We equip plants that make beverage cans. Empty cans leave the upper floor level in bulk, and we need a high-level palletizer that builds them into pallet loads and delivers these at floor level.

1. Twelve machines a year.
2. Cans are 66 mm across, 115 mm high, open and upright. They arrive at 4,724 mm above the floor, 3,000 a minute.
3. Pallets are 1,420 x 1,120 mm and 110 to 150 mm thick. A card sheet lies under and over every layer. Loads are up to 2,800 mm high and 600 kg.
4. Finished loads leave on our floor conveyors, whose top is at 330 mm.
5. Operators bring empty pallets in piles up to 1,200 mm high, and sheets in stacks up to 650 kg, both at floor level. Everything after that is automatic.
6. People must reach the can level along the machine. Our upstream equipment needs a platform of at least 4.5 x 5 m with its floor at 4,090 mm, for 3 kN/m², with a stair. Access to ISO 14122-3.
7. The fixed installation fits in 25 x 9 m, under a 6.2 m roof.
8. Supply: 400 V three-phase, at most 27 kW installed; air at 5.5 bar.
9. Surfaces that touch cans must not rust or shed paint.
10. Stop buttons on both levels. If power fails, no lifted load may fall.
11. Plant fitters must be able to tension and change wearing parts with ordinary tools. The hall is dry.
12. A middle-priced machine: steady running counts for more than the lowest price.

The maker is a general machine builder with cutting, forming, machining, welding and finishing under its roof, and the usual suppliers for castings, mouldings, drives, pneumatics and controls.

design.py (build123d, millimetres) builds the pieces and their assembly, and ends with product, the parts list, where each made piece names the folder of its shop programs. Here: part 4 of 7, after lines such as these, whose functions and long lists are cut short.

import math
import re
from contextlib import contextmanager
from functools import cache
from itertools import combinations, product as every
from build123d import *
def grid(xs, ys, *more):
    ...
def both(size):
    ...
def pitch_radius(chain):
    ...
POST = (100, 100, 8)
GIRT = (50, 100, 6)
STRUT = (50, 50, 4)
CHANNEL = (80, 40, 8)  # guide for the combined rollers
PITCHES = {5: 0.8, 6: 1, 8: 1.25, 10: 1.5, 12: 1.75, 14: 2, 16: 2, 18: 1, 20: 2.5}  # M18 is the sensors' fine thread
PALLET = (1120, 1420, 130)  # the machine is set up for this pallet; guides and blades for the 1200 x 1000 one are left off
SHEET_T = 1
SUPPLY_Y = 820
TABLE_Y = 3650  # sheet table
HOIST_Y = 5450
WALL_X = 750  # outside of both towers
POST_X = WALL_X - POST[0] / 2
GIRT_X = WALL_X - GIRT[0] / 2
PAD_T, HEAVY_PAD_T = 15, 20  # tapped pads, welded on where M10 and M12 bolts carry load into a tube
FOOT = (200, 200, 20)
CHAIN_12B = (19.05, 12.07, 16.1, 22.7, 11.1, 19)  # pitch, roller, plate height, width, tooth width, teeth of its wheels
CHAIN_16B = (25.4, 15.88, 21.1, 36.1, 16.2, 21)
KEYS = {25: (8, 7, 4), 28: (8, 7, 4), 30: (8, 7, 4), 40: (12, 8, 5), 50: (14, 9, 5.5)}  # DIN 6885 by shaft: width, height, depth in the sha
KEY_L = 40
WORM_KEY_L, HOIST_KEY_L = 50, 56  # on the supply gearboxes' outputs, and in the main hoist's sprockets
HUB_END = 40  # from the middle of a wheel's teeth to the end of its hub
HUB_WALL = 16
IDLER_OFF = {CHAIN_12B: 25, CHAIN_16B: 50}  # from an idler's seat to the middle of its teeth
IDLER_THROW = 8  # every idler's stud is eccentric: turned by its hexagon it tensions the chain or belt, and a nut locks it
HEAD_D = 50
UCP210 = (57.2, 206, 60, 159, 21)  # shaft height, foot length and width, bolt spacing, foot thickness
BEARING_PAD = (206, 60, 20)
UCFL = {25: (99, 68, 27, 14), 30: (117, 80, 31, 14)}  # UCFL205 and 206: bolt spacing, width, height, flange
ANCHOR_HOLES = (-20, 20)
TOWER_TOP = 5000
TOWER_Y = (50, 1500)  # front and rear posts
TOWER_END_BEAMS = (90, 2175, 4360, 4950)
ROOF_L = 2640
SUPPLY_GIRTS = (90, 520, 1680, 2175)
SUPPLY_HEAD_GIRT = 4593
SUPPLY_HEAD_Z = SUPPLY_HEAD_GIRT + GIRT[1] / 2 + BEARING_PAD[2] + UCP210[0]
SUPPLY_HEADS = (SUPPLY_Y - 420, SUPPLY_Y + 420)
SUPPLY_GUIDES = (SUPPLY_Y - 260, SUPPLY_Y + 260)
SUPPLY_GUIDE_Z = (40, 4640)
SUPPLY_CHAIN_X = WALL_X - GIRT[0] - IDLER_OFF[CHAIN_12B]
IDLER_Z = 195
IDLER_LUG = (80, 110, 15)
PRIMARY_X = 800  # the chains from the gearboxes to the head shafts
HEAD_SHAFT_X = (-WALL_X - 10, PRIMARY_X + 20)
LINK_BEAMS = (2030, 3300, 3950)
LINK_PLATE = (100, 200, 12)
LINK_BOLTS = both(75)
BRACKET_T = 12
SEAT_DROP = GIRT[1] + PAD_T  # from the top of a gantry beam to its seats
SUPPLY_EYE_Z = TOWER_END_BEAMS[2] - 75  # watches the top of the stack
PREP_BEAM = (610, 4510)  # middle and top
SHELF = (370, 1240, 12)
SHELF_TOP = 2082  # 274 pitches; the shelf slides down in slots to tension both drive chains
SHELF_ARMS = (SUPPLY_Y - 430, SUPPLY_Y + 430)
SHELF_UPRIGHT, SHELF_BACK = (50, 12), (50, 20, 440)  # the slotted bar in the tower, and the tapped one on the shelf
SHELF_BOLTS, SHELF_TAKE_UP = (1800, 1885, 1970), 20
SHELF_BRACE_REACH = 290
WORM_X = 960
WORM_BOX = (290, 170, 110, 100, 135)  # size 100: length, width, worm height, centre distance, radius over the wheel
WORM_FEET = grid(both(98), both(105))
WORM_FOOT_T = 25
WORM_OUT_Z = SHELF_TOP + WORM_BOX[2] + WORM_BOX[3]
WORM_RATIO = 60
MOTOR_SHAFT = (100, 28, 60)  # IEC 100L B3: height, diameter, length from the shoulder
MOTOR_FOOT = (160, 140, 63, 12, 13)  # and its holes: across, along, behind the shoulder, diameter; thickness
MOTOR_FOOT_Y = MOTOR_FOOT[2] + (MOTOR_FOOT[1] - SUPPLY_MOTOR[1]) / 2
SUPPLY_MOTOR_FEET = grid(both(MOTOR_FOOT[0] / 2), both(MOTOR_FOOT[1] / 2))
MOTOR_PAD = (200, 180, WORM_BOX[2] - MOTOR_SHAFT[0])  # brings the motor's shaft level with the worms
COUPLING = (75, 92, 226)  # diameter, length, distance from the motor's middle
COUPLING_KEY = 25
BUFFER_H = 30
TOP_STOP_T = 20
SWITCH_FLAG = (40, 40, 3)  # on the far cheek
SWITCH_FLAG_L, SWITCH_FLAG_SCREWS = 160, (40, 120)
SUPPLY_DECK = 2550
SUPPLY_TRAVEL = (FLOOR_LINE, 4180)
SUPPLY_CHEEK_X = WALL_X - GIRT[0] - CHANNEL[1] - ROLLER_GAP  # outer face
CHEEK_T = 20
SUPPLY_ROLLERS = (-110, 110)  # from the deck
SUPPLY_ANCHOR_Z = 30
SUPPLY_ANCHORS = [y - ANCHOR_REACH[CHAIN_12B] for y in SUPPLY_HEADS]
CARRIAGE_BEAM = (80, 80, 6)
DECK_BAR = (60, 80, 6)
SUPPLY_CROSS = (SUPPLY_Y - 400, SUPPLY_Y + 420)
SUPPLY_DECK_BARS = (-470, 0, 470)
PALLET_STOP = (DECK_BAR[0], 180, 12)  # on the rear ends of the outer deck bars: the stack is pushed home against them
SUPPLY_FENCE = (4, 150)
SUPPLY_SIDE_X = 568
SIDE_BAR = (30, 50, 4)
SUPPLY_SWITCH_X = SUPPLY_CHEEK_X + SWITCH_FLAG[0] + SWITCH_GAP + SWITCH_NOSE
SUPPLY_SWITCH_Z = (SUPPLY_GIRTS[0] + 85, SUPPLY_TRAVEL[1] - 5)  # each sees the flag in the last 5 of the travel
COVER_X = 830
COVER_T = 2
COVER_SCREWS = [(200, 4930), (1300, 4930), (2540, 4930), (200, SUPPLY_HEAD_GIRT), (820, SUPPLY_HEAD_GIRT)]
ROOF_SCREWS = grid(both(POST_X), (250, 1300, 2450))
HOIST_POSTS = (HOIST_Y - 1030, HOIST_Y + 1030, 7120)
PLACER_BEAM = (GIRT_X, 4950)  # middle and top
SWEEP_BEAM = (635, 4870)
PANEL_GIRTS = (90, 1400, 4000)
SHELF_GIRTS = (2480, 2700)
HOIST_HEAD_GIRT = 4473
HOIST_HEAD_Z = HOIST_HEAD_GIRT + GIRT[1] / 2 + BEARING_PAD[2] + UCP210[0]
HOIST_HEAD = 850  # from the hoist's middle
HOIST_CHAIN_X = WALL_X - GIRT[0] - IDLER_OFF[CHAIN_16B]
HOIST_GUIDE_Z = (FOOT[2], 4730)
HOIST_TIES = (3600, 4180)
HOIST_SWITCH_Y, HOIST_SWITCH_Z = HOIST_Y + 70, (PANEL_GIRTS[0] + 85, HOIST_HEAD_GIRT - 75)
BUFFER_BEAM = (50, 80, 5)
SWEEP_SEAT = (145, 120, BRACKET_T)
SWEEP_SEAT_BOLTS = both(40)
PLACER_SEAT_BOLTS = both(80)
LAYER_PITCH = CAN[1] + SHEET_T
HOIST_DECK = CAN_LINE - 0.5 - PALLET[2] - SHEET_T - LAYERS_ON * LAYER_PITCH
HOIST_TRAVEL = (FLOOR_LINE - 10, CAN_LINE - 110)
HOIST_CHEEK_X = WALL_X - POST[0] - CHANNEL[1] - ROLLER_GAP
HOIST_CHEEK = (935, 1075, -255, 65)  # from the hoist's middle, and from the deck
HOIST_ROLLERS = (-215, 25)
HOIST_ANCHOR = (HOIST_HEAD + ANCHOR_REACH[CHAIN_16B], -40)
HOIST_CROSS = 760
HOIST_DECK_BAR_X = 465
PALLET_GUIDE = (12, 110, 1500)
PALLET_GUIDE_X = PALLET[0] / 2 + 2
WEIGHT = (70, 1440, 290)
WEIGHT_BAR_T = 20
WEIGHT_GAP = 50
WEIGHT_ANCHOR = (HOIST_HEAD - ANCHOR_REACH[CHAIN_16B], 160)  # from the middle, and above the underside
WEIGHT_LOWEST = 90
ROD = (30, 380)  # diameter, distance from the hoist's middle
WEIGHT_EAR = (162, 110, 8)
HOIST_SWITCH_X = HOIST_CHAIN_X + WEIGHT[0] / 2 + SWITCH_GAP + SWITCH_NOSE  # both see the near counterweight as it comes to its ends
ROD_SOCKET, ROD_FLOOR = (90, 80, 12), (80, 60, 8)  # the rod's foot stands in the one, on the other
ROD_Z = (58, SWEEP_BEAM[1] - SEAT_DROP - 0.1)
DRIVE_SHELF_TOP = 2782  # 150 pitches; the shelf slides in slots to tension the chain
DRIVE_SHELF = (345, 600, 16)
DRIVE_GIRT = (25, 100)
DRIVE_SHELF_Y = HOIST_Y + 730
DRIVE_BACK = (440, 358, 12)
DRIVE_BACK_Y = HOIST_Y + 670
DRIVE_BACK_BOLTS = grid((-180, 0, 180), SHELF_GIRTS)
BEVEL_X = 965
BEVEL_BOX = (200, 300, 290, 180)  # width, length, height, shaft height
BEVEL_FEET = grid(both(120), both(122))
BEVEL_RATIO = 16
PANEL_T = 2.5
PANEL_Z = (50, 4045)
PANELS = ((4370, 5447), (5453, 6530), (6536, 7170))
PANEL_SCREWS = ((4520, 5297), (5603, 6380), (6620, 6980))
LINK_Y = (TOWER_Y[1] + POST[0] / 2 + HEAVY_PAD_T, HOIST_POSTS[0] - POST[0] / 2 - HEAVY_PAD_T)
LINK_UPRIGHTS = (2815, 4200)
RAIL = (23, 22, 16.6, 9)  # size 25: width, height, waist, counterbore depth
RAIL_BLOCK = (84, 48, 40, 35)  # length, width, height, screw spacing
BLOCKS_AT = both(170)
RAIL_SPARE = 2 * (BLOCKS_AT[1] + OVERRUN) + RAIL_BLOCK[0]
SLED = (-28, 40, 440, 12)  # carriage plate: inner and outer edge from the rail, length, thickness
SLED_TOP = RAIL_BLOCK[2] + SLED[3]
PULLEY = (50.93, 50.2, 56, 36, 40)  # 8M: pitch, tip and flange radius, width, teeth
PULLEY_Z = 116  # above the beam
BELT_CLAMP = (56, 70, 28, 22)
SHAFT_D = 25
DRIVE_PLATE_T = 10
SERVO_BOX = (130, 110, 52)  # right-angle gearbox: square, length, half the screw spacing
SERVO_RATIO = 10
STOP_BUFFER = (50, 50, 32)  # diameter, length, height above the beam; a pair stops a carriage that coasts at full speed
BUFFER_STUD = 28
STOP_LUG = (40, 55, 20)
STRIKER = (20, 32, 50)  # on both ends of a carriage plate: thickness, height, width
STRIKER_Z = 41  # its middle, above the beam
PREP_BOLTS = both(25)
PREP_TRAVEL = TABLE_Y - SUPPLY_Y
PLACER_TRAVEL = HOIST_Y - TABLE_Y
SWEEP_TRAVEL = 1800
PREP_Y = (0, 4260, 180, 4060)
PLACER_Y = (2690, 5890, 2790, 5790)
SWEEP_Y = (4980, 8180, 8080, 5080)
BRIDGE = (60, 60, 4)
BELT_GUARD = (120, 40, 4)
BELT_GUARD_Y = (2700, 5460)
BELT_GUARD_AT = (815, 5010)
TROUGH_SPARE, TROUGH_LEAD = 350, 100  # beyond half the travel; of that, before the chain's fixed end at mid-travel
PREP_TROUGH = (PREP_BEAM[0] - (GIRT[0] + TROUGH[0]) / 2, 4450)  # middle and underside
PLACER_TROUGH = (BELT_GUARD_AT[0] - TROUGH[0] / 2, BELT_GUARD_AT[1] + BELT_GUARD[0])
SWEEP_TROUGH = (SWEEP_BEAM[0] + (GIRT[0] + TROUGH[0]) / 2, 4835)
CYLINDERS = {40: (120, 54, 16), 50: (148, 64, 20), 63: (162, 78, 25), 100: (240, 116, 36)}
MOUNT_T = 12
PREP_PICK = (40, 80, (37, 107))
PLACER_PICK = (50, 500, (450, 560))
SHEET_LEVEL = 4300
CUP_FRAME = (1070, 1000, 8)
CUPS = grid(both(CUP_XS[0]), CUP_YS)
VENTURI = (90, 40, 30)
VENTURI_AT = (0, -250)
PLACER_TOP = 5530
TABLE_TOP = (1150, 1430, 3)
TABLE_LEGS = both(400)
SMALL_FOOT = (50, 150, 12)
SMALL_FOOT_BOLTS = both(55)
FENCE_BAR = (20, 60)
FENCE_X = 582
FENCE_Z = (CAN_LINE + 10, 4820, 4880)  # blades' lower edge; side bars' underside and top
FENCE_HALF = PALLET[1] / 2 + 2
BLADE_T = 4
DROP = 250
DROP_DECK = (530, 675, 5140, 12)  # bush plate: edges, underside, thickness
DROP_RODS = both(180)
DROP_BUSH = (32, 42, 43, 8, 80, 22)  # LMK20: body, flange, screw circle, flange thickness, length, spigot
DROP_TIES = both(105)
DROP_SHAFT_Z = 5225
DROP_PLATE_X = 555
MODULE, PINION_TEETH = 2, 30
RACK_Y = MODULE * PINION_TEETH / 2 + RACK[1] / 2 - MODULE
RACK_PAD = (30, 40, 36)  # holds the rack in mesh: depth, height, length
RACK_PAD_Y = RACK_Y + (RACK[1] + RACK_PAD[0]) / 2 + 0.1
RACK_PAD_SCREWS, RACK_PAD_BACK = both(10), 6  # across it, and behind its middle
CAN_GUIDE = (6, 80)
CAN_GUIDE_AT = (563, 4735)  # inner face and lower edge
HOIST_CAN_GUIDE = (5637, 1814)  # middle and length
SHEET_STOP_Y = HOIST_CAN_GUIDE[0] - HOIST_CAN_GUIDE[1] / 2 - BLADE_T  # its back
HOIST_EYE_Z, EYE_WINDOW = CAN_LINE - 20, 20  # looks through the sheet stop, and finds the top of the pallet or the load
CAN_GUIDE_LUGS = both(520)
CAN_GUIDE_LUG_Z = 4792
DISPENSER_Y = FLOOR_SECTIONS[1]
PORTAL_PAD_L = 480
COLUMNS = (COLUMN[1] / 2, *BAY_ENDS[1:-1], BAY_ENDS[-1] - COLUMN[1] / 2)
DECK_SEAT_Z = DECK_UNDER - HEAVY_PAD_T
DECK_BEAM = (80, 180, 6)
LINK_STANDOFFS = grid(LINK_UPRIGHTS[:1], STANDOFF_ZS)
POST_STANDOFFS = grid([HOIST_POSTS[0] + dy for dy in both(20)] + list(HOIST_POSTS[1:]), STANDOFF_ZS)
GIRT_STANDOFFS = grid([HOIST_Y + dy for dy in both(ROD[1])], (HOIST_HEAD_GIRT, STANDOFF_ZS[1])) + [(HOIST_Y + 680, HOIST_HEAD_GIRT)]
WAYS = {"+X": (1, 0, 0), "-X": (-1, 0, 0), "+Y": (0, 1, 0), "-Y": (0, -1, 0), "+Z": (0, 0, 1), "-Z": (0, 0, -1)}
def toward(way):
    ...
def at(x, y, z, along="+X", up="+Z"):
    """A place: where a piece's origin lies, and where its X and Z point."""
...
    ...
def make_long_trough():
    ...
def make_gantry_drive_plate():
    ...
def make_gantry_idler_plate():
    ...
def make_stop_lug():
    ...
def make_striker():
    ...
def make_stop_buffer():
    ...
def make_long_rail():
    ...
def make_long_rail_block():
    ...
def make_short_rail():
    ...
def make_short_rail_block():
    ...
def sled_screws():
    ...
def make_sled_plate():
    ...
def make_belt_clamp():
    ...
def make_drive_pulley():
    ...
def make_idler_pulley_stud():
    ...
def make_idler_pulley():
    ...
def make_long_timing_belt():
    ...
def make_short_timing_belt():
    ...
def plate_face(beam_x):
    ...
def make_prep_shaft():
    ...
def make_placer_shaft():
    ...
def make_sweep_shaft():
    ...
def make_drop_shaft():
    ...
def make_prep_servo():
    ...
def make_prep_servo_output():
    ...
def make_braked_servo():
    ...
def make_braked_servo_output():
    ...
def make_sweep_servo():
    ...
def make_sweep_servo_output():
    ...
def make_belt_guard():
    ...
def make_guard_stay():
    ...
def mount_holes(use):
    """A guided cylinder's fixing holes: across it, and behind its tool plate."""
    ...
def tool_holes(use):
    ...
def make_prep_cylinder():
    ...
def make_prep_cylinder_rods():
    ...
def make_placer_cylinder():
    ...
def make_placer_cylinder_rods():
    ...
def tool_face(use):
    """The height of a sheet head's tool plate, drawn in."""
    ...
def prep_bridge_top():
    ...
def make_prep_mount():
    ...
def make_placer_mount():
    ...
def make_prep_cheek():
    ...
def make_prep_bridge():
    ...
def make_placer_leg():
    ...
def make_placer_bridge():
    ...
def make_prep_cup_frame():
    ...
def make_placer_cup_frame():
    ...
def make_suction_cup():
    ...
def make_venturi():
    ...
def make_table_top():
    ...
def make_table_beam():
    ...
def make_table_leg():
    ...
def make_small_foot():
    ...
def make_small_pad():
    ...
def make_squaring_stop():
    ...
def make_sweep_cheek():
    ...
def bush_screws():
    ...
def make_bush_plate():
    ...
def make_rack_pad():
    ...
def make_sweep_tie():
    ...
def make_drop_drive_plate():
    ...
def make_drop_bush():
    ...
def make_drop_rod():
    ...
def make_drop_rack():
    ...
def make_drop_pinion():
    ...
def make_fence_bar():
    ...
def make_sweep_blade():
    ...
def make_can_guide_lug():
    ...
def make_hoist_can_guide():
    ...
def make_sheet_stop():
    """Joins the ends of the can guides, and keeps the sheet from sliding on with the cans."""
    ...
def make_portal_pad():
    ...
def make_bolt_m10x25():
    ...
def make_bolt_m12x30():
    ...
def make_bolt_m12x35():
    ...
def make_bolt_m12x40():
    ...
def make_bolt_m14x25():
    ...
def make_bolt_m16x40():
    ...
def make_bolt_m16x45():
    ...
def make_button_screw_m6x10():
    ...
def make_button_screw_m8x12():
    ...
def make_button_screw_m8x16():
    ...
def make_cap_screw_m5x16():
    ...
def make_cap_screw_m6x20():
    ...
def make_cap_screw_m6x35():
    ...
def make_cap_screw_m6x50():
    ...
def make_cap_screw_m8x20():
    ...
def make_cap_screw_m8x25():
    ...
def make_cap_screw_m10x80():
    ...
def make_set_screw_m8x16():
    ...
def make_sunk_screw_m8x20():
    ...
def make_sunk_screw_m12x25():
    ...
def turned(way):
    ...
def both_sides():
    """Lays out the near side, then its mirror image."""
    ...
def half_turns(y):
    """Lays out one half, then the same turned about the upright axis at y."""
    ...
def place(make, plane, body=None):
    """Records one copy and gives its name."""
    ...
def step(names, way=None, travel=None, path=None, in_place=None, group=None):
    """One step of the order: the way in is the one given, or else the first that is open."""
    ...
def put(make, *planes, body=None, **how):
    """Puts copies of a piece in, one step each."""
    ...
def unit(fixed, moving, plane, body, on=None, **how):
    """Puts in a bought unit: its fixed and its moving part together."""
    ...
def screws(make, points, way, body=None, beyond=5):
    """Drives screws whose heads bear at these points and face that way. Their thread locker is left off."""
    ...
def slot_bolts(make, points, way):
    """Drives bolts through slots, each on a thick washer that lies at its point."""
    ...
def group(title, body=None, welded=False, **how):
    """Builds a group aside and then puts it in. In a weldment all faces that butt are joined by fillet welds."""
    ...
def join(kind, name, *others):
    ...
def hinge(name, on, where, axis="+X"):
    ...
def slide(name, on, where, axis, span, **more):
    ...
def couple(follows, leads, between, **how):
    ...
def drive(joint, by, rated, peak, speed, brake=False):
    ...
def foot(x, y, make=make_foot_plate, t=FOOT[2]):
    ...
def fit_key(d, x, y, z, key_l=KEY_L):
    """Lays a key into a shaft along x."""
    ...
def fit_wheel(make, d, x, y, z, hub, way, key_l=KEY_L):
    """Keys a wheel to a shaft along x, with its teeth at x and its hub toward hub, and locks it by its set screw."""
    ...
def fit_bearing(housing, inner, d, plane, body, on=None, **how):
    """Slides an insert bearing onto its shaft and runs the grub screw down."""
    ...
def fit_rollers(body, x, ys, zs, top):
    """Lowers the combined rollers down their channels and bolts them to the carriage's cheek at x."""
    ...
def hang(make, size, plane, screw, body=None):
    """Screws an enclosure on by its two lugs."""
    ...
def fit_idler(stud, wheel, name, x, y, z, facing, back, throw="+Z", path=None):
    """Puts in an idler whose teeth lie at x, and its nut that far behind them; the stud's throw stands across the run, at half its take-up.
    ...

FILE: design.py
def stud(d, z, length, x=0):
    return [{"male": True, "d": d, "pitch": PITCHES[d], "from": [x, 0, z], "to": [x, 0, z - length]}]


def fit_head_shaft(name, shaft, lift_wheel, drive_wheel, chain_x, y, z, key_l=KEY_L, **how):
    """A head shaft with its two lift sprockets, pillow blocks and drive sprocket, built aside and bolted onto its pads."""
    with group(name, name, **how):
        put(shaft, at(HEAD_SHAFT_X[0], y, z))
        wheels = [fit_wheel(lift_wheel, HEAD_D, chain_x, y, z, "-X", "+X", key_l), fit_wheel(lift_wheel, HEAD_D, -chain_x, y, z, "+X", "-X", key_l)]
        for x, way in ((GIRT_X, "+X"), (-GIRT_X, "-X")):
            fit_bearing(make_pillow_block, make_pillow_block_ring, HEAD_D, at(x, y, z, "+Z", way), name, "frame", way=way)
        wheels.append(fit_wheel(drive_wheel, HEAD_D, PRIMARY_X, y, z, "-X", "+X", key_l))
    screws(make_bolt_m16x40, [(x, y + dy, z - UCP210[0] + UCP210[4]) for x in both(GIRT_X) for dy in both(UCP210[3] / 2)], "+Z", beyond=150)
    hinge(name, "frame", (0, y, z))
    return wheels


def deck_seat(y, gusset):
    """The seat on a tower post that carries the inner end of a walkway frame."""
    put(make_deck_seat, at(WALL_X + 65, y, DECK_SEAT_Z - BRACKET_T / 2))
    put(make_seat_gusset, at(WALL_X, y + gusset, DECK_SEAT_Z - BRACKET_T, "+X", "-Y"))


def build_supply_tower():
    front, rear = TOWER_Y
    inner = WALL_X - POST[0]
    low, high = SUPPLY_TRAVEL[0] - DECK_BAR[1] - BUFFER_H, SUPPLY_TRAVEL[1] + BUFFER_H
    with group("supply tower", welded=True):
        for side in both_sides():
            foot(POST_X, front), foot(POST_X, rear)
            put(make_rear_tower_post, at(POST_X, rear, FOOT[2], "+Z", "+Y"))
            put(make_link_pad, *[at(POST_X, LINK_Y[0] - HEAVY_PAD_T / 2, z, "+X", "-Y") for z in LINK_BEAMS])
        put(make_near_corner_post, at(POST_X, front, FOOT[2], "+Z", "-Y"))
        put(make_far_corner_post, at(-POST_X, front, FOOT[2], "+Z", "-Y"))
        put(make_tower_cross_beam, *[at(-inner, front, z) for z in TOWER_END_BEAMS], at(-inner, rear, TOWER_END_BEAMS[0]))
        for side in both_sides():
            special = {"near": {1: make_junction_box_girt}, "far": {2: make_panel_box_girt}}[side]
            for k, z in enumerate(SUPPLY_GIRTS + (SUPPLY_HEAD_GIRT,)):
                put(special.get(k, make_supply_girt), at(GIRT_X, POST[0], z, "+Y"))
            put(make_bearing_pad, *[at(GIRT_X, y, SUPPLY_HEAD_GIRT + (GIRT[1] + BEARING_PAD[2]) / 2, "+Y") for y in SUPPLY_HEADS])
            put(make_idler_lug, *[at(WALL_X - GIRT[0] + IDLER_LUG[2] / 2, y + IDLER_THROW, IDLER_Z, "+Y", "+X") for y in SUPPLY_HEADS])
            put(make_supply_guide, *[at(WALL_X - GIRT[0], y, SUPPLY_GUIDE_Z[0], "+Z", "-X") for y in SUPPLY_GUIDES])
            put(make_prep_bracket, at(inner - 35, rear, PREP_BEAM[1] - SEAT_DROP - BRACKET_T / 2))
            put(make_roof_beam, at(POST_X, POST[0], TOWER_END_BEAMS[-1], "+Y"))
            put(make_tube_cap, at(POST_X, ROOF_L + 1.5, TOWER_END_BEAMS[-1], "+X", "+Y"))
        put(make_tower_cross_beam, *[at(-inner, y, TOWER_END_BEAMS[-1]) for y in (rear, ROOF_L - POST[0] / 2)])
        put(make_buffer_beam, at(GIRT[0] - WALL_X, SUPPLY_Y, 115))
        for side in both_sides():
            put(make_buffer_stand, at(SUPPLY_DECK_BARS[-1], SUPPLY_Y, 140, "+Z", "+X"))
            put(make_buffer_pad, at(SUPPLY_DECK_BARS[-1], SUPPLY_Y, low - 5))
            put(make_top_stop, at(WALL_X - GIRT[0] - 50, SUPPLY_Y, high + TOP_STOP_T / 2))
            put(make_top_stop_hanger, at(GIRT_X, SUPPLY_Y, high, "+Z", "+X"))
        put(make_sensor_lug, at(5 - SUPPLY_SWITCH_X, SUPPLY_Y, SUPPLY_SWITCH_Z[0] - 5, "+Y", "+X"), at(5 - SUPPLY_SWITCH_X, SUPPLY_Y, SUPPLY_SWITCH_Z[1] + 5, "-Y", "+X"))
        put(make_sensor_lug, at(0, front, SUPPLY_EYE_Z - 5, "+X", "-Y"))
        put(make_shelf_upright, *[at(WALL_X - SHELF_UPRIGHT[1] / 2, y, SUPPLY_GIRTS[2] + GIRT[1] / 2, "+Z", "+X") for y in SHELF_ARMS])
        put(make_cover_standoff, *[at(WALL_X, y, z) for y, z in COVER_SCREWS])
        deck_seat(DECK_BEAM[0] / 2 + 55, -10)
    with group("gearbox shelf", welded=True, way="+X"):
        under, face, slope = SHELF_TOP - SHELF[2], WALL_X + SHELF_BACK[1], math.radians(50)
        start = under - STRUT[1] - SHELF_BRACE_REACH * math.tan(slope)
        for y in SHELF_ARMS:
            put(make_shelf_back, at(face - SHELF_BACK[1] / 2, y, under - SHELF_BACK[2], "+Z", "+X"))
            put(make_shelf_arm, at(face, y, under - STRUT[1] / 2))
            put(make_shelf_brace, at(face, y, start, (math.cos(slope), 0, math.sin(slope)), "-Y"), way="+X")
        put(make_gearbox_shelf, at(WALL_X + SHELF[0] / 2, SUPPLY_Y, SHELF_TOP - SHELF[2] / 2), way="+Z")
        put(make_motor_pad, at(WORM_X, SUPPLY_Y + MOTOR_FOOT_Y, SHELF_TOP + MOTOR_PAD[2] / 2), way="+Z")
    slot_bolts(make_bolt_m12x35, [(WALL_X - SHELF_UPRIGHT[1], y, z) for y in SHELF_ARMS for z in SHELF_BOLTS], "-X")
    for side in both_sides():
        put(make_hoist_buffer, at(SUPPLY_DECK_BARS[-1], SUPPLY_Y, low), way="+Z", travel=30)
        put(make_hoist_buffer, at(SUPPLY_CHEEK_X - CHEEK_T / 2, SUPPLY_Y, high, up="-Z"), way="-Z", travel=30)
    put(make_photo_eye, at(0, front - 5, SUPPLY_EYE_Z, "+X", "-Y"), way="-Y", travel=30)
    put(make_proximity_switch, *[at(-SUPPLY_SWITCH_X, SUPPLY_Y, z, "+Y", "-X") for z in SUPPLY_SWITCH_Z], way="-X", travel=40)

def build_supply_hoist():
    z, inner = SUPPLY_DECK, SUPPLY_CHEEK_X - CHEEK_T
    start = SUPPLY_Y - PALLET[1] / 2
    anchors = []
    with group("supply carriage", "supply hoist", welded=True, way="-Y"):
        put(make_supply_cross_member, *[at(-inner, y, z - DECK_BAR[1] - CARRIAGE_BEAM[1] / 2) for y in SUPPLY_CROSS])
        put(make_supply_deck_bar, *[at(x, start, z - DECK_BAR[1] / 2, "+Y") for x in SUPPLY_DECK_BARS])
        for side in both_sides():
            put(make_supply_cheek, at(inner + CHEEK_T / 2, SUPPLY_Y, z, "+Y", "+X"))
            put(make_supply_side_bar, at(SUPPLY_SIDE_X + SIDE_BAR[0] / 2, start, z - DECK_BAR[1] + SIDE_BAR[1] / 2, "+Y"))
            put(make_pallet_stop, at(SUPPLY_DECK_BARS[-1], start + PALLET[1] + PALLET_STOP[2] / 2, z - DECK_BAR[1] + PALLET_STOP[1] / 2, "+X", "-Y"))
    put(make_switch_flag, at(-SUPPLY_CHEEK_X - SWITCH_FLAG[0] / 2, SUPPLY_Y, z - SWITCH_FLAG_L, "+Z", "+X"), body="supply hoist", way="-X")
    screws(make_cap_screw_m8x20, [(-SUPPLY_CHEEK_X - SWITCH_FLAG[2], SUPPLY_Y, z - SWITCH_FLAG_L + dz) for dz in SWITCH_FLAG_SCREWS], "-X", "supply hoist", SWITCH_FLAG[0])
    for side in both_sides():
        put(make_supply_fence, at(SUPPLY_SIDE_X - SUPPLY_FENCE[0] / 2, SUPPLY_Y, z, "+Y", "+X"), body="supply hoist", way="-Y")
        screws(make_button_screw_m8x12, [(SUPPLY_SIDE_X - SUPPLY_FENCE[0], SUPPLY_Y + dy, z - 55) for dy in both(PALLET[1] / 2 - 150)], "-X", "supply hoist")
        fit_rollers("supply hoist", SUPPLY_CHEEK_X, SUPPLY_GUIDES, [z + dz for dz in SUPPLY_ROLLERS], SUPPLY_GUIDE_Z[1])
        for y in SUPPLY_ANCHORS:
            anchors += put(make_chain_anchor_12b, at(SUPPLY_CHEEK_X, y, z + SUPPLY_ANCHOR_Z, "+Z", "+X"), body="supply hoist", way="+X")
            screws(make_bolt_m12x35, [(inner, y, z + SUPPLY_ANCHOR_Z + dz) for dz in ANCHOR_HOLES], "-X", "supply hoist")
    slide("supply hoist", "frame", (0, SUPPLY_Y, z), "+Z", [end - z for end in SUPPLY_TRAVEL])

    worm_z, pad_top, motor_d = SHELF_TOP + WORM_BOX[2], SHELF_TOP + MOTOR_PAD[2], MOTOR_SHAFT[1]
    with group("supply drive", way="+X"):
        motor = unit(make_supply_motor, make_supply_motor_rotor, at(WORM_X, SUPPLY_Y, pad_top), "supply motor")
        boxes = []
        for k, (y, way) in enumerate(zip(SUPPLY_HEADS, ("-Y", "+Y")), 1):
            sign = toward(way).Y
            joint_y, key_z = SUPPLY_Y + sign * COUPLING[2], worm_z + 12.5 - KEYS[25][2]
            put(make_key_8, at(WORM_X, joint_y - sign * COUPLING_KEY, worm_z + motor_d / 2 - KEYS[motor_d][2], "+Y"), body="supply motor", way="+Z", travel=20)
            put(make_shaft_coupling, at(WORM_X, joint_y, worm_z, "+Z", way), body="supply motor", way=way)
            seat = at(WORM_X, y, SHELF_TOP)
            with group("worm gearbox", f"supply gearbox {k}", way=way):
                parts = [place(make_worm_gearbox, seat, "frame"), place(make_worm_wheel_shaft, seat), place(make_worm_shaft, at(WORM_X, y, SHELF_TOP, (-sign, 0, 0)), "supply motor")]
                step(parts)
                put(make_key_8, at(WORM_X, joint_y + sign * COUPLING_KEY, key_z, "+Y"), body="supply motor", way="+Z", travel=20)
                boxes.append(parts + [fit_wheel(make_supply_drive_sprocket, 40, PRIMARY_X, y, WORM_OUT_Z, "+X", "-X", WORM_KEY_L)])
            screws(make_set_screw_m8x16, [(WORM_X, joint_y + sign * dy, worm_z - d / 2 - HUB_WALL) for dy, d in zip(both(COUPLING[1] / 2 - 8), (motor_d, 25))], "-Z", "supply motor")
    screws(make_bolt_m12x40, [(WORM_X + dx, y + dy, SHELF_TOP + WORM_FOOT_T) for y in SUPPLY_HEADS for dx, dy in WORM_FEET], "+Z")
    for dx, dy in SUPPLY_MOTOR_FEET:
        put(make_bolt_m10x25, at(WORM_X + dx, SUPPLY_Y + MOTOR_FOOT_Y + dy, pad_top + MOTOR_FOOT[4]), path=[(0, 0, 28), (dx / 2, 0, 0), (0, 0, 300), (400, 0, 0)])
    hinge("supply motor", "frame", (WORM_X, SUPPLY_Y, worm_z), "+Y")

    per_mm = math.degrees(1 / pitch_radius(CHAIN_12B))
    for k, y in enumerate(SUPPLY_HEADS, 1):
        head, box = f"supply head {k}", f"supply gearbox {k}"
        wheels = fit_head_shaft(head, make_supply_head_shaft, make_supply_head_sprocket, make_supply_head_sprocket, SUPPLY_CHAIN_X, y, SUPPLY_HEAD_Z, path=[(0, 0, 40), (1800, 0, 0)])
        chains = []
        for side, wheel in zip(both_sides(), wheels):
            idler = fit_idler(make_idler_stud_12b, make_idler_sprocket_12b, f"{side} supply idler {k}", SUPPLY_CHAIN_X, y, IDLER_Z, "-X", IDLER_OFF[CHAIN_12B] + IDLER_LUG[2], "+Y")
            chains += put(make_supply_lift_chain, at(SUPPLY_CHAIN_X, y, IDLER_Z, "+Z", "+X"), in_place="wound")
            couple(f"{side} supply idler {k}", head, (idler, wheel), belt=chains[-1])
        chain = put(make_supply_drive_chain, at(PRIMARY_X, y, WORM_OUT_Z, "+Z", "+X"), in_place="wound")[0]
        hinge(box, "frame", (WORM_X, y, WORM_OUT_Z))
        _, wheel_shaft, worm, sprocket_below = boxes[k - 1]
        if k == 1:
            couple(head, "supply hoist", (wheels[0], anchors[0]), belt=chains[0], ratio=-per_mm)
            couple(box, head, (sprocket_below, wheels[2]), belt=chain)
            couple("supply motor", box, (worm, wheel_shaft), ratio=WORM_RATIO, unit=True)
        else:
            couple(box, "supply motor", (wheel_shaft, worm), ratio=1 / WORM_RATIO, unit=True)
            couple(head, box, (wheels[2], sprocket_below), belt=chain)
    torque = 2200 / (1430 * math.tau / 60) * WORM_RATIO * 0.72  # both gearboxes together
    force = torque * 1000 / pitch_radius(CHAIN_12B)
    drive("supply hoist", motor, force, 1.8 * force, 1430 * 6 / WORM_RATIO / per_mm, True)


def cover_supply_tower():
    put(make_tower_cover, at(COVER_X + COVER_T / 2, 0, 0, "+Y", "+X"), way="+X")
    screws(make_button_screw_m8x16, [(COVER_X + COVER_T, y, z) for y, z in COVER_SCREWS], "+X")
    put(make_tower_roof, at(0, ROOF_L / 2, TOWER_TOP + COVER_T / 2), way="+Z")
    screws(make_button_screw_m8x12, [(x, y, TOWER_TOP + COVER_T) for x, y in ROOF_SCREWS], "+Z")


def build_main_tower():
    first, second, third = HOIST_POSTS
    inner, wall = WALL_X - POST[0], WALL_X - GIRT[0]
    seat_z = SWEEP_BEAM[1] - SEAT_DROP - BRACKET_T / 2
    stop_z = HOIST_TRAVEL[1] + HOIST_CHEEK[3] + BUFFER_H
    stop_y = first + CHANNEL[0] / 2 + 30
    buffer_z = HOIST_TRAVEL[0] - DECK_BAR[1] - CARRIAGE_BEAM[1] - BUFFER_H
    with group("main tower", welded=True):
        for side in both_sides():
            for y in HOIST_POSTS:
                foot(POST_X, y)
            put(make_placer_post, at(POST_X, first, FOOT[2], "+Z", "-Y"))
            put(make_link_pad, *[at(POST_X, LINK_Y[1] + HEAVY_PAD_T / 2, z, "+X", "-Y") for z in LINK_BEAMS])
            put(make_sweep_post, *[at(POST_X, y, FOOT[2], "+Z", "-Y") for y in (second, third)])
            put(make_hoist_guide, *[at(inner, y, HOIST_GUIDE_Z[0], "+Z", "-X") for y in (first, second)])
            put(make_short_girt, *[at(GIRT_X, second + POST[0] / 2, z, "+Y") for z in PANEL_GIRTS])
            put(make_placer_seat, at(POST_X, first, PLACER_BEAM[1] - SEAT_DROP - BRACKET_T / 2))
            put(make_tube_cap, at(POST_X, second, seat_z - BRACKET_T / 2 + 1.5))
            put(make_sweep_seat, at(WALL_X - SWEEP_SEAT[0] / 2, third, seat_z))
            put(make_hoist_top_stop, at(inner - 44, stop_y, stop_z + TOP_STOP_T / 2))
        for z in HOIST_TIES:
            put(make_tower_tie, *[at(-wall, y, z) for y in (first - POST[0], second + POST[0])])
            put(make_tower_cross_beam, at(-inner, third, z))
        for half in half_turns(HOIST_Y):
            start = first + POST[0] / 2
            put(make_hoist_girt, *[at(GIRT_X, start, z, "+Y") for z in PANEL_GIRTS])
            put(make_drive_girt, *[at(WALL_X - DRIVE_GIRT[0] / 2, start, z, "+Y") for z in SHELF_GIRTS])
            put(make_head_girt, at(GIRT_X, start, HOIST_HEAD_GIRT, "+Y"))
            for dy in both(HOIST_HEAD):
                put(make_bearing_pad, at(GIRT_X, HOIST_Y + dy, HOIST_HEAD_GIRT + (GIRT[1] + BEARING_PAD[2]) / 2, "+Y"))
            put(make_idler_lug, *[at(wall + IDLER_LUG[2] / 2, HOIST_Y + dy, IDLER_Z, "+Y", "+X") for dy in both(HOIST_HEAD + IDLER_THROW)])
            for dy in both(ROD[1]):
                put(make_rod_socket, at(wall - ROD_SOCKET[0] / 2, HOIST_Y + dy, ROD_Z[0] + ROD_SOCKET[2] / 2))
                put(make_rod_floor, at(wall - ROD_FLOOR[0] / 2, HOIST_Y + dy, ROD_Z[0] - ROD_FLOOR[2] / 2))
                put(make_sweep_stub, at(GIRT_X, HOIST_Y + dy, HOIST_HEAD_GIRT + GIRT[1] / 2, "+Z", "+X"))
                put(make_sweep_seat, at(WALL_X - SWEEP_SEAT[0] / 2, HOIST_Y + dy, seat_z))
        for dy in both(HOIST_CROSS):
            put(make_hoist_buffer_beam, at(-wall, HOIST_Y + dy, buffer_z - 10 - BUFFER_BEAM[1] / 2))
            put(make_buffer_pad, *[at(x, HOIST_Y + dy, buffer_z - 5) for x in both(440)])
        put(make_sensor_lug, *[at(HOIST_SWITCH_X - 5, HOIST_SWITCH_Y, z - 5, "+Y", "+X") for z in HOIST_SWITCH_Z])
        put(make_cover_standoff, *[at(WALL_X, y, z) for y, z in POST_STANDOFFS + GIRT_STANDOFFS])
        deck_seat(COLUMNS[3] - DECK_BEAM[0] / 2 - 55, 10)
    put(make_hoist_buffer, *[at(x, HOIST_Y + dy, buffer_z) for x in both(440) for dy in both(HOIST_CROSS)], way="+Z", travel=30)
    put(make_hoist_buffer, *[at(x, stop_y, stop_z, up="-Z") for x in both(inner - 59)], way="-Z", travel=15)
    put(make_proximity_switch, *[at(HOIST_SWITCH_X, HOIST_SWITCH_Y, z, "+Y", "+X") for z in HOIST_SWITCH_Z], way="+X", travel=40)


def build_link_frames():
    start = LINK_Y[0] + LINK_PLATE[2]
    hanger, prep = LINK_UPRIGHTS
    for side in both_sides():
        with group("link frame", welded=True, way="+X"):
            for z in LINK_BEAMS:
                put(make_link_beam, at(GIRT_X, start, z, "+Y"))
                put(make_link_plate, *[at(POST_X, y, z, "+X", "-Y") for y in (start - LINK_PLATE[2] / 2, LINK_Y[1] - LINK_PLATE[2] / 2)])
            put(make_portal_pad, at(GIRT_X, DISPENSER_Y - PORTAL_PAD_L / 2, LINK_BEAMS[0] + (GIRT[1] + PAD_T) / 2, "+Y"))
            put(make_small_pad, *[at(GIRT_X, TABLE_Y + dy, LINK_BEAMS[2] + (GIRT[1] + PAD_T) / 2) for dy in TABLE_LEGS])
            put(make_low_link_upright, at(GIRT_X, hanger, LINK_BEAMS[0] + GIRT[1] / 2, "+Z", "+X"))
            put(make_link_hanger, *[at(GIRT_X, y, LINK_BEAMS[1] + GIRT[1] / 2, "+Z", "+X") for y in LINK_UPRIGHTS])
            put(make_placer_upright, at(GIRT_X, hanger, LINK_BEAMS[2] + GIRT[1] / 2, "+Z", "+X"))
            put(make_prep_upright, at(GIRT_X, prep, LINK_BEAMS[2] + GIRT[1] / 2, "+Z", "+X"))
            put(make_placer_seat, at(POST_X, hanger, PLACER_BEAM[1] - SEAT_DROP - BRACKET_T / 2))
            put(make_prep_seat, at(WALL_X - 85, prep, PREP_BEAM[1] - SEAT_DROP - BRACKET_T / 2))
            if side == "near":
                put(make_cover_standoff, *[at(WALL_X, y, z) for y, z in LINK_STANDOFFS])
        for y, way in ((start, "+Y"), (LINK_Y[1] - LINK_PLATE[2], "-Y")):
            screws(make_bolt_m12x30, [(POST_X, y, z + dz) for z in LINK_BEAMS for dz in LINK_BOLTS], way)


def build_main_hoist():
    """Carriage, counterweights and idlers; it gives what the lift chains will lie on."""
    z, inner = HOIST_DECK, HOIST_CHEEK_X - CHEEK_T
    beam_z = z - DECK_BAR[1] - CARRIAGE_BEAM[1] / 2
    weight_z = WEIGHT_LOWEST + HOIST_TRAVEL[1] - z
    anchors = {}
    with group("main carriage", "main hoist", welded=True, path=[(0, 0, -1500), (0, -2400, 0)]):
        put(make_hoist_cross_member, *[at(CARRIAGE_BEAM[0] - inner, HOIST_Y + dy, beam_z) for dy in both(HOIST_CROSS)])
        for side in both_sides():
            put(make_hoist_side_arm, at(inner - CARRIAGE_BEAM[0] / 2, HOIST_Y - HOIST_CROSS - CARRIAGE_BEAM[0] / 2, beam_z, "+Y"))
            put(make_hoist_deck_bar, at(HOIST_DECK_BAR_X, HOIST_Y - HOIST_CROSS - CARRIAGE_BEAM[0] / 2, z - DECK_BAR[1] / 2, "+Y"))
            put(make_pallet_guide, at(PALLET_GUIDE_X + PALLET_GUIDE[0] / 2, HOIST_Y - PALLET_GUIDE[2] / 2, z - DECK_BAR[1] + PALLET_GUIDE[1] / 2, "+Y"))
            for sign, along, up in ((1, "+Y", "+X"), (-1, "-Y", "-X")):
                put(make_hoist_cheek, at(inner + CHEEK_T / 2, HOIST_Y + sign * HOIST_CHEEK[0], z, along, up))
    slide("main hoist", "frame", (0, HOIST_Y, z), "+Z", [end - z for end in HOIST_TRAVEL])
    for half in half_turns(HOIST_Y):
        fit_rollers("main hoist", HOIST_CHEEK_X, HOIST_POSTS[:2], [z + dz for dz in HOIST_ROLLERS], HOIST_GUIDE_Z[1])
        weight = f"{half} counterweight"
        with group(weight, weight, way="-X", travel=300):
            with group("weights", welded=True):
                middle = weight_z + WEIGHT_BAR_T + WEIGHT[2] / 2
                put(make_middle_weight, at(HOIST_CHAIN_X, HOIST_Y, middle, "+Y", "+X"))
                put(make_end_weight, *[at(HOIST_CHAIN_X, HOIST_Y + dy, middle, "+Y", "+X") for dy in both((WEIGHT[1] / 2 + ROD[1] + WEIGHT_GAP / 2) / 2)])
                bar_zs = [middle + dz for dz in both((WEIGHT[2] + WEIGHT_BAR_T) / 2)]
                bars = put(make_weight_bar, *[at(HOIST_CHAIN_X, HOIST_Y - WEIGHT[1] / 2, bar_z, "+Y") for bar_z in bar_zs])
                face = HOIST_CHAIN_X - WEIGHT[0] / 2
                for sign, along in ((1, "+Y"), (-1, "-Y")):
                    put(make_weight_ear, at(face - WEIGHT_EAR[2] / 2, HOIST_Y + sign * (WEIGHT_ANCHOR[0] - 57), weight_z + WEIGHT_ANCHOR[1], along, "-X"))
            for bar, bar_z, way in zip(bars, bar_zs, ("-Z", "+Z")):
                join("press", bar, *put(make_weight_bush, *[at(HOIST_CHAIN_X, HOIST_Y + dy, bar_z) for dy in both(ROD[1])], way=way))
            for dy in both(WEIGHT_ANCHOR[0]):
                anchors[weight] = put(make_chain_anchor_16b, at(face, HOIST_Y + dy, weight_z + WEIGHT_ANCHOR[1], "+Z", "+X"), way="+X")[0]
                screws(make_sunk_screw_m12x25, [(face - WEIGHT_EAR[2], HOIST_Y + dy, weight_z + WEIGHT_ANCHOR[1] + dz) for dz in ANCHOR_HOLES], "-X")
        put(make_weight_rod, *[at(HOIST_CHAIN_X, HOIST_Y + dy, ROD_Z[0], "+Z", "+X") for dy in both(ROD[1])], way="+Z")
        slide(weight, "frame", (HOIST_CHAIN_X, HOIST_Y, weight_z), "+Z", [z - end for end in reversed(HOIST_TRAVEL)])
        for dy in both(HOIST_ANCHOR[0]):
            anchors[half] = put(make_chain_anchor_16b, at(HOIST_CHEEK_X, HOIST_Y + dy, z + HOIST_ANCHOR[1], "+Z", "+X"), body="main hoist", way="+X")[0]
            screws(make_bolt_m12x35, [(inner, HOIST_Y + dy, z + HOIST_ANCHOR[1] + dz) for dz in ANCHOR_HOLES], "-X", "main hoist")
        for k, side in enumerate(both_sides(), 1):
            name, back = f"{half} hoist idler {k}", IDLER_OFF[CHAIN_16B] + IDLER_LUG[2]
            anchors[name] = fit_idler(make_idler_stud_16b, make_idler_sprocket_16b, name, HOIST_CHAIN_X, HOIST_Y + HOIST_HEAD, IDLER_Z, "-X", back, "+Y", [(-130, 0, 0), (0, 0, 300)])
    return anchors


def fit_panels():
    x = WALL_X + PANEL_T / 2
    for k, make, sides in ((0, make_console_panel, half_turns), (1, make_drive_panel, half_turns), (2, make_narrow_panel, lambda _: both_sides())):
        for side in sides(HOIST_Y):
            put(make, at(x, PANELS[k][0], PANEL_Z[0], "+Y", "+X"), way="+X", travel=40)
            screws(make_button_screw_m8x12, [(WALL_X + PANEL_T, y, z) for y in PANEL_SCREWS[k] for z in PANEL_GIRTS], "+X")


def drive_main_hoist(anchors):
    y, face = HOIST_Y + HOIST_HEAD, WALL_X + PANEL_T
    under, out_z = DRIVE_SHELF_TOP - DRIVE_SHELF[2], DRIVE_SHELF_TOP + BEVEL_BOX[3]
    per_mm = math.degrees(1 / pitch_radius(CHAIN_16B))
    torque = 5500 / (1450 * math.tau / 60) * BEVEL_RATIO * 0.94
    motors = []
    for half in half_turns(HOIST_Y):
        head, output = f"{half} hoist head", f"{half} hoist gearmotor"
        with group("drive shelf", welded=True, way="+X"):
            put(make_drive_back_plate, at(face + DRIVE_BACK[2] / 2, DRIVE_BACK_Y, under - DRIVE_BACK[1] / 2, "+Y", "+X"))
            put(make_drive_shelf, at(face + 5 + DRIVE_SHELF[0] / 2, DRIVE_SHELF_Y, DRIVE_SHELF_TOP - DRIVE_SHELF[2] / 2))
            put(make_drive_gusset, *[at(face + DRIVE_BACK[2], DRIVE_BACK_Y + dy, under, "+X", "-Y") for dy in (-110, 115)])
        slot_bolts(make_bolt_m12x40, [(face + DRIVE_BACK[2], DRIVE_BACK_Y + dy, z) for dy, z in DRIVE_BACK_BOLTS], "+X")
        with group("hoist gearmotor", output, way="+X"):
            motor = unit(make_hoist_gearmotor, make_hoist_gearmotor_shaft, at(BEVEL_X, y, DRIVE_SHELF_TOP), output, "frame")
            below = fit_wheel(make_hoist_sprocket, HEAD_D, PRIMARY_X, y, out_z, "+X", "-X", HOIST_KEY_L)
        screws(make_bolt_m16x45, [(BEVEL_X + dx, y + dy, DRIVE_SHELF_TOP + WORM_FOOT_T) for dx, dy in BEVEL_FEET], "+Z")
        hinge(output, "frame", (BEVEL_X, y, out_z))
        wheels = fit_head_shaft(head, make_hoist_head_shaft, make_hoist_sprocket, make_hoist_sprocket, HOIST_CHAIN_X, y, HOIST_HEAD_Z, HOIST_KEY_L, path=[(0, 0, 5), (0, -45, 0), (0, 0, 600)])
        chains = []
        for side, wheel in zip(both_sides(), wheels):
            name = f"{half} hoist idler {len(chains) + 1}"
            chains += put(make_hoist_lift_chain, at(HOIST_CHAIN_X, y, IDLER_Z, "+Z", "+X"), in_place="wound")
            couple(name, head, (anchors[name], wheel), belt=chains[-1])
        chain = put(make_hoist_drive_chain, at(PRIMARY_X, y, out_z, "+Z", "+X"), in_place="wound")[0]
        couple(head, "main hoist", (wheels[0], anchors[half]), belt=chains[0], ratio=per_mm * turned("+X").X)
        couple(output, head, (below, wheels[2]), belt=chain)
        couple(f"{half} counterweight", "main hoist", (anchors[f"{half} counterweight"], anchors[half]), belt=chains[0], ratio=-1)
        motors.append(motor)
    force = 2 * torque * 1000 / pitch_radius(CHAIN_16B)  # both gearmotors together; each brake holds 18,800 N through its 16:1 gears
    drive("main hoist", motors[0], force, 1.8 * force, 1450 * 6 / BEVEL_RATIO / per_mm, True)


def fit_cylinder(body_piece, rods_piece, use, plane, body, on, way, wall=MOUNT_T, screw=None):
    """Screws a guided cylinder to the plate that lies on its +Y side."""
    parts = unit(body_piece, rods_piece, plane, body, on, way=way, travel=10)
    facing = next(k for k, v in WAYS.items() if plane.y_dir.dot(Vector(v)) > 0.9)
    depth = CYLINDERS[use[0]][1]
    screws(screw or make_cap_screw_m8x25, [tuple(plane.from_local_coords((x, depth / 2 + wall, -back))) for x, back in mount_holes(use)], facing, on)
    return parts


def air_force(use, pulling=False):
    bore = use[0]
    return 0.55 * math.pi / 4 * (bore**2 - pulling * CYLINDERS[bore][2] ** 2)  # at 5.5 bar


def fit_cross_shaft(name, on, shaft, servo, wheel, wheel_x, plate_x, y, z):
    """A cross shaft with gear unit, bearing and two wheels: built aside, lowered into its plates and screwed to them."""
    with group(name, name, way="+Z"):
        put(shaft, at(1 - wheel_x - HUB_END, y, z))
        fit_key(SHAFT_D, SERVO_BOX[1] / 2 - plate_x, y, z)
        motor = unit(*servo, at(-plate_x, y, z, "+Z", "+X"), name, on, way="-X")
        fit_bearing(make_flange_bearing_25, make_flange_bearing_ring_25, SHAFT_D, at(plate_x, y, z, "+Y", "-X"), name, on, way="+X")
        wheels = [fit_wheel(wheel, SHAFT_D, wheel_x, y, z, "+X", "+X"), fit_wheel(wheel, SHAFT_D, -wheel_x, y, z, "-X", "-X")]
    square = [(-plate_x - DRIVE_PLATE_T, y + dy, z + dz) for dy, dz in grid(both(SERVO_BOX[2]), both(SERVO_BOX[2]))]
    screws(make_cap_screw_m8x20, square, "-X", on, beyond=max(5, SWEEP_BEAM[0] - plate_x))
    screws(make_bolt_m14x25, [(plate_x - UCFL[SHAFT_D][3], y + dy, z) for dy in both(UCFL[SHAFT_D][0] / 2)], "-X", on)
    hinge(name, on, (0, y, z))
    return motor, wheels


def lay_gantry(name, beam, beam_at, span, start, travel, seats, trough, extras=None, **how):
    """Both beams of a gantry with their rails, blocks and end buffers. Seats: pad, places, bolts. Trough: place, and the way that it runs."""
    x, top = beam_at
    pad, seat_ys, bolts = seats
    (trough_x, trough_z), run = trough
    rail, rail_block_piece = (make_long_rail, make_long_rail_block) if travel > SWEEP_TRAVEL else (make_short_rail, make_short_rail_block)
    first = start - RAIL_SPARE / 2
    reach = SLED[2] / 2 + STRIKER[0] + STOP_BUFFER[1]
    ends = ((start - reach, "+Y"), (start + travel + reach, "-Y"))
    for side in both_sides():
        with group(name + " beam", **how):
            with group("beam", welded=True):
                put(beam, at(x, span[0], top - GIRT[1] / 2, "+Y"))
                put(make_gantry_drive_plate, at(plate_face(x) + DRIVE_PLATE_T / 2, span[2], top + PULLEY_Z, "+Y", "+X"))
                put(make_gantry_idler_plate, at(x + (GIRT[0] + DRIVE_PLATE_T) / 2, span[3], top + PULLEY_Z, "+Y", "+X"))
                put(make_stop_lug, *[at(x, y - STOP_LUG[2] / 2 * toward(way).Y, top, "+X", "-Y") for y, way in ends])
                put(pad, *[at(x, y, top - SEAT_DROP + PAD_T / 2) for y in seat_ys])
                if extras:
                    extras()
                if side == "far":
                    put(make_long_trough if travel > SWEEP_TRAVEL else make_short_trough, at(trough_x, start + travel / 2 - TROUGH_LEAD * toward(run).Y, trough_z, run))
            for y, way in ends:
                put(make_stop_buffer, at(x, y, top + STOP_BUFFER[2], "+X", way), way=way, travel=BUFFER_STUD + 5)
            step([place(rail, at(x, first, top, "+Y"))] + [place(rail_block_piece, at(x, start + dy, top, "+Y"), name) for dy in BLOCKS_AT], "+Z")
            screws(make_cap_screw_m6x20, [(x, first + y, top + RAIL[1] - RAIL[3]) for y in rail_screws(travel)], "+Z")
        screws(make_bolt_m10x25, [(x, y + dy, top - SEAT_DROP - BRACKET_T) for y in seat_ys for dy in bolts], "-Z")


def lay_sled(beam_at, y):
    """A carriage plate, with the strikers that meet the buffers."""
    x, top = beam_at
    put(make_sled_plate, at(x, y, top + SLED_TOP - SLED[3] / 2))
    put(make_striker, *[at(x - STRIKER[2] / 2, y + dy, top + STRIKER_Z) for dy in both((SLED[2] + STRIKER[0]) / 2)])


def drive_gantry(name, beam_at, span, start, travel, shaft, servo, torque, speed, **more):
    """Screws the carriage to its blocks, and fits cross shaft, idlers, clamps and belts."""
    x, top = beam_at
    z, along = top + PULLEY_Z, "+Y" if span[3] > span[2] else "-Y"
    for side in both_sides():
        screws(make_cap_screw_m6x20, [(x + dx, start + dy, top + SLED_TOP) for dx, dy in sled_screws()], "+Z", name)
    motor, wheels = fit_cross_shaft(name + " shaft", "frame", shaft, servo, make_drive_pulley, x, plate_face(x), span[2], z)
    for side, wheel in zip(both_sides(), wheels):
        idler = fit_idler(make_idler_pulley_stud, make_idler_pulley, f"{side} {name} idler", x, span[3], z, "-X", GIRT[0] / 2 + DRIVE_PLATE_T)
        clamp = put(make_belt_clamp, at(x, start, top + SLED_TOP), body=name, way="-X", travel=70)[0]
        screws(make_cap_screw_m6x35, [(x + dx, start, top + SLED_TOP + BELT_CLAMP[2]) for dx in both(BELT_CLAMP[3])], "+Z", name)
        belt = put(make_long_timing_belt if travel > SWEEP_TRAVEL else make_short_timing_belt, at(x, span[2], z, along, "+X"), in_place="wound")[0]
        couple(f"{side} {name} idler", name + " shaft", (idler, wheel), belt=belt)
        if side == "near":
            couple(name + " shaft", name, (wheel, clamp), belt=belt, ratio=math.degrees(1 / PULLEY[0]))
    slide(name, "frame", (0, start, top + RAIL_BLOCK[2]), "+Y", (0, travel), **more)
    force = torque * SERVO_RATIO * 0.94 * 1000 / PULLEY[0]  # motor, 10:1 gears, their efficiency, pulley
    drive(name, motor, force, 3 * force, speed, servo[0] is make_braked_servo)


def fit_sheet_head(name, on, cylinder, use, frame, y):
    """The pick cylinder on a carriage, with its cup frame, cups and venturi. It sinks at low pressure, and stops where its cups meet the sheet."""
    face = tool_face(use)
    under = face - CUP_FRAME[2]
    parts = fit_cylinder(*cylinder, use, at(0, y, face, "-X", "-Z"), name, on, "-Y")
    with group("cup frame", name, way="-Z", travel=5):
        put(frame, at(0, y, face - CUP_FRAME[2] / 2))
        step([place(make_suction_cup, at(dx, y + dy, under, up="-Z")) for dx, dy in CUPS], "-Z", 15)
        hang(make_venturi, VENTURI, at(VENTURI_AT[0], y + VENTURI_AT[1], face, "+Y"), make_button_screw_m6x10)
    screws(make_cap_screw_m8x20, [(dx, y + dy, under) for dx, dy in tool_holes(use)], "-Z", name)
    slide(name, on, (0, y, face), "+Z", (-use[1], 0))
    drive(name, parts, air_force(use, True), air_force(use), 500)

def build_sheet_preparation():
    x, top = PREP_BEAM
    under = SHEET_LEVEL - SHEET_T - TABLE_TOP[2]
    base = LINK_BEAMS[2] + GIRT[1] / 2 + PAD_T
    with group("sheet table", welded=True, way="+Z"):
        put(make_table_beam, *[at(-WALL_X, TABLE_Y + dy, under - STRUT[1] / 2) for dy in TABLE_LEGS])
        for side, dy in every_side(TABLE_LEGS):
            put(make_table_leg, at(GIRT_X, TABLE_Y + dy, base + SMALL_FOOT[2], "+Z", "+X"))
            put(make_small_foot, at(GIRT_X, TABLE_Y + dy, base + SMALL_FOOT[2] / 2))
        put(make_table_top, at(0, TABLE_Y, under + TABLE_TOP[2] / 2))
        for side, dy in every_side(TABLE_LEGS):
            put(make_squaring_stop, at(PALLET[0] / 2 + 1, TABLE_Y + dy, under + TABLE_TOP[2], "+X", "-Y"))
    screws(make_bolt_m10x25, [(bx, TABLE_Y + y + dy, base + SMALL_FOOT[2]) for bx in both(GIRT_X) for y in TABLE_LEGS for dy in SMALL_FOOT_BOLTS], "+Z")
    seats = (make_prep_pad, (TOWER_Y[1], LINK_UPRIGHTS[1]), PREP_BOLTS)
    lay_gantry("sheet prep", make_prep_beam, PREP_BEAM, PREP_Y, SUPPLY_Y, PREP_TRAVEL, seats, (PREP_TROUGH, "-Y"), path=[(0, 0, PAD_T + 5), (-200, 0, 0), (0, -4400, 0)])
    behind = SUPPLY_Y + CYLINDERS[PREP_PICK[0]][1] / 2
    with group("prep carriage", "sheet prep", welded=True, way="+Z"):
        put(make_prep_bridge, at(10 - x - SLED[1], behind + MOUNT_T + BRIDGE[0] / 2, prep_bridge_top() - BRIDGE[1] / 2))
        put(make_prep_mount, at(0, behind + MOUNT_T / 2, tool_face(PREP_PICK), "+X", "-Y"))
        for side in both_sides():
            put(make_prep_cheek, at(x + SLED[1] - 5, SUPPLY_Y, top + SLED_TOP, "+Y", "+X"))
            lay_sled(PREP_BEAM, SUPPLY_Y)
    drive_gantry("sheet prep", PREP_BEAM, PREP_Y, SUPPLY_Y, PREP_TRAVEL, make_prep_shaft, (make_prep_servo, make_prep_servo_output), 2.4, 1500)
    fit_sheet_head("prep pick", "sheet prep", (make_prep_cylinder, make_prep_cylinder_rods), PREP_PICK, make_prep_cup_frame, SUPPLY_Y)


def every_side(values):
    for side in both_sides():
        for value in values:
            yield side, value


def build_placer():
    x, top = PLACER_BEAM

    def guard():
        put(make_guard_stay, *[at(WALL_X, y, top, "+X", "-Y") for y in (3000, 4080, 5300)])
        put(make_belt_guard, at(BELT_GUARD_AT[0], BELT_GUARD_Y[0], BELT_GUARD_AT[1] + BELT_GUARD[0] / 2, "+Y", "-X"))

    seats = (make_placer_pad, (LINK_UPRIGHTS[0], HOIST_POSTS[0]), PLACER_SEAT_BOLTS)
    lay_gantry("sheet placer", make_placer_beam, PLACER_BEAM, PLACER_Y, TABLE_Y, PLACER_TRAVEL, seats, (PLACER_TROUGH, "-Y"), guard, way="+Z")
    behind = TABLE_Y + CYLINDERS[PLACER_PICK[0]][1] / 2
    with group("placer carriage", "sheet placer", welded=True, way="+Z"):
        put(make_placer_bridge, at(20 - x - SLED[1], behind + MOUNT_T + BRIDGE[0] / 2, PLACER_TOP - BRIDGE[1] / 2))
        put(make_placer_mount, at(0, behind + MOUNT_T / 2, tool_face(PLACER_PICK), "+X", "-Y"))
        for side in both_sides():
            put(make_placer_leg, at(x + SLED[1] - 10, behind + MOUNT_T + BRIDGE[0] / 2, top + SLED_TOP, "+Z", "+X"))
            lay_sled(PLACER_BEAM, TABLE_Y)
    drive_gantry("sheet placer", PLACER_BEAM, PLACER_Y, TABLE_Y, PLACER_TRAVEL, make_placer_shaft, (make_braked_servo, make_braked_servo_output), 4.8, 1500, after={"sweep": SWEEP_TRAVEL, "main hoist": -LAYER_PITCH})
    fit_sheet_head("placer pick", "sheet placer", (make_placer_cylinder, make_placer_cylinder_rods), PLACER_PICK, make_placer_cup_frame, TABLE_Y)


def build_sweep():
    x, top = SWEEP_BEAM
    _, outer, deck, deck_t = DROP_DECK
    lug_ys = [HOIST_CAN_GUIDE[0] + y for y in CAN_GUIDE_LUGS]
    guide_lugs = lambda: put(make_can_guide_lug, *[at(x - GIRT[0] / 2, y, CAN_GUIDE_LUG_Z, "-X") for y in lug_ys])
    seats = (make_sweep_pad, (HOIST_Y - ROD[1], HOIST_Y + ROD[1], HOIST_POSTS[2]), SWEEP_SEAT_BOLTS)
    lay_gantry("sweep", make_sweep_beam, SWEEP_BEAM, SWEEP_Y, HOIST_Y, SWEEP_TRAVEL, seats, (SWEEP_TROUGH, "+Y"), guide_lugs, way="+Z")
    with group("hoist can guides", welded=True, way="+Z"):
        put(make_sheet_stop, at(0, SHEET_STOP_Y + BLADE_T / 2, 0, "+X", "-Y"))
        put(make_sensor_lug, at(0, SHEET_STOP_Y - 5, HOIST_EYE_Z - 5, "+X", "-Y"))
        for side in both_sides():
            put(make_hoist_can_guide, at(CAN_GUIDE_AT[0] + CAN_GUIDE[0] / 2, HOIST_CAN_GUIDE[0], CAN_GUIDE_LUG_Z, "-Y", "-X"))
    for side in both_sides():
        screws(make_sunk_screw_m8x20, [(CAN_GUIDE_AT[0], y, CAN_GUIDE_LUG_Z) for y in lug_ys], "-X")
    put(make_photo_eye, at(0, SHEET_STOP_Y - 10, HOIST_EYE_Z, "+X", "-Y"), way="-Y", travel=30)
    with group("sweep fence", "layer drop", welded=True, way="+Z"):
        put(make_fence_bar, *[at(bx, HOIST_Y - FENCE_HALF, FENCE_Z[1] + FENCE_BAR[1] / 2, "+Y") for bx in both(FENCE_X)])
        put(make_sweep_blade, *[at(0, HOIST_Y + dy, FENCE_Z[0], "+X", "-Y") for dy in both(FENCE_HALF + BLADE_T / 2)])
    with group("sweep carriage", "sweep", welded=True, way="+Z"):
        for side in both_sides():
            lay_sled(SWEEP_BEAM, HOIST_Y)
            put(make_sweep_cheek, at(outer - 5, HOIST_Y, (top + SLED_TOP + deck) / 2, "+Y", "+X"))
            put(make_bush_plate, at(FENCE_X, HOIST_Y, deck + deck_t / 2))
            put(make_drop_drive_plate, at(DROP_PLATE_X - DRIVE_PLATE_T / 2, HOIST_Y, DROP_SHAFT_Z, "+Y", "+X"))
        put(make_sweep_tie, *[at(-outer, HOIST_Y + dy, deck + deck_t + STRUT[1] / 2) for dy in DROP_TIES])
    drive_gantry("sweep", SWEEP_BEAM, SWEEP_Y, HOIST_Y, SWEEP_TRAVEL, make_sweep_shaft, (make_sweep_servo, make_sweep_servo_output), 6.4, 1500, after={"layer drop": DROP})
    motor, pinions = fit_cross_shaft("drop shaft", "sweep", make_drop_shaft, (make_braked_servo, make_braked_servo_output), make_drop_pinion, FENCE_X, DROP_PLATE_X - DRIVE_PLATE_T, HOIST_Y, DROP_SHAFT_Z)
    racks = []
    for sign in (1, -1):
        for dy in DROP_RODS:
            put(make_drop_bush, at(sign * FENCE_X, HOIST_Y + dy, deck + deck_t, "+X" if sign > 0 else "+Y"), body="sweep", way="+Z")
            screws(make_cap_screw_m5x16, [(sign * (FENCE_X + bx), HOIST_Y + dy + by, deck + deck_t + DROP_BUSH[3]) for bx, by in bush_screws()], "+Z", "sweep")
            put(make_drop_rod, at(sign * FENCE_X, HOIST_Y + dy, FENCE_Z[2]), body="layer drop", way="+Z")
        racks += put(make_drop_rack, at(sign * FENCE_X, HOIST_Y + RACK_Y, FENCE_Z[2]), body="layer drop", path=[(0, 8, 0), (0, 0, 700)])
        screws(make_cap_screw_m10x80, [(sign * FENCE_X, HOIST_Y + dy, FENCE_Z[1]) for dy in (*DROP_RODS, RACK_Y)], "-Z", "layer drop")
        put(make_rack_pad, at(sign * FENCE_X - RACK_PAD[2] / 2, HOIST_Y + RACK_PAD_Y, deck + deck_t + RACK_PAD[1] / 2), body="sweep", way="+Z")
        screws(make_cap_screw_m6x50, [(sign * FENCE_X + dx, HOIST_Y + RACK_PAD_Y + RACK_PAD_BACK, deck + deck_t + RACK_PAD[1]) for dx in RACK_PAD_SCREWS], "+Z", "sweep")
    radius = MODULE * PINION_TEETH / 2
    slide("layer drop", "sweep", (0, HOIST_Y, deck), "+Z", (0, DROP))
    couple("drop shaft", "layer drop", (pinions[0], racks[0]), ratio=math.degrees(1 / radius))
    force = 4.8 * SERVO_RATIO * 0.94 * 1000 / radius  # its brake holds 2,670 N through the 10:1 gears
    drive("layer drop", motor, force, 3 * force, 400, True)
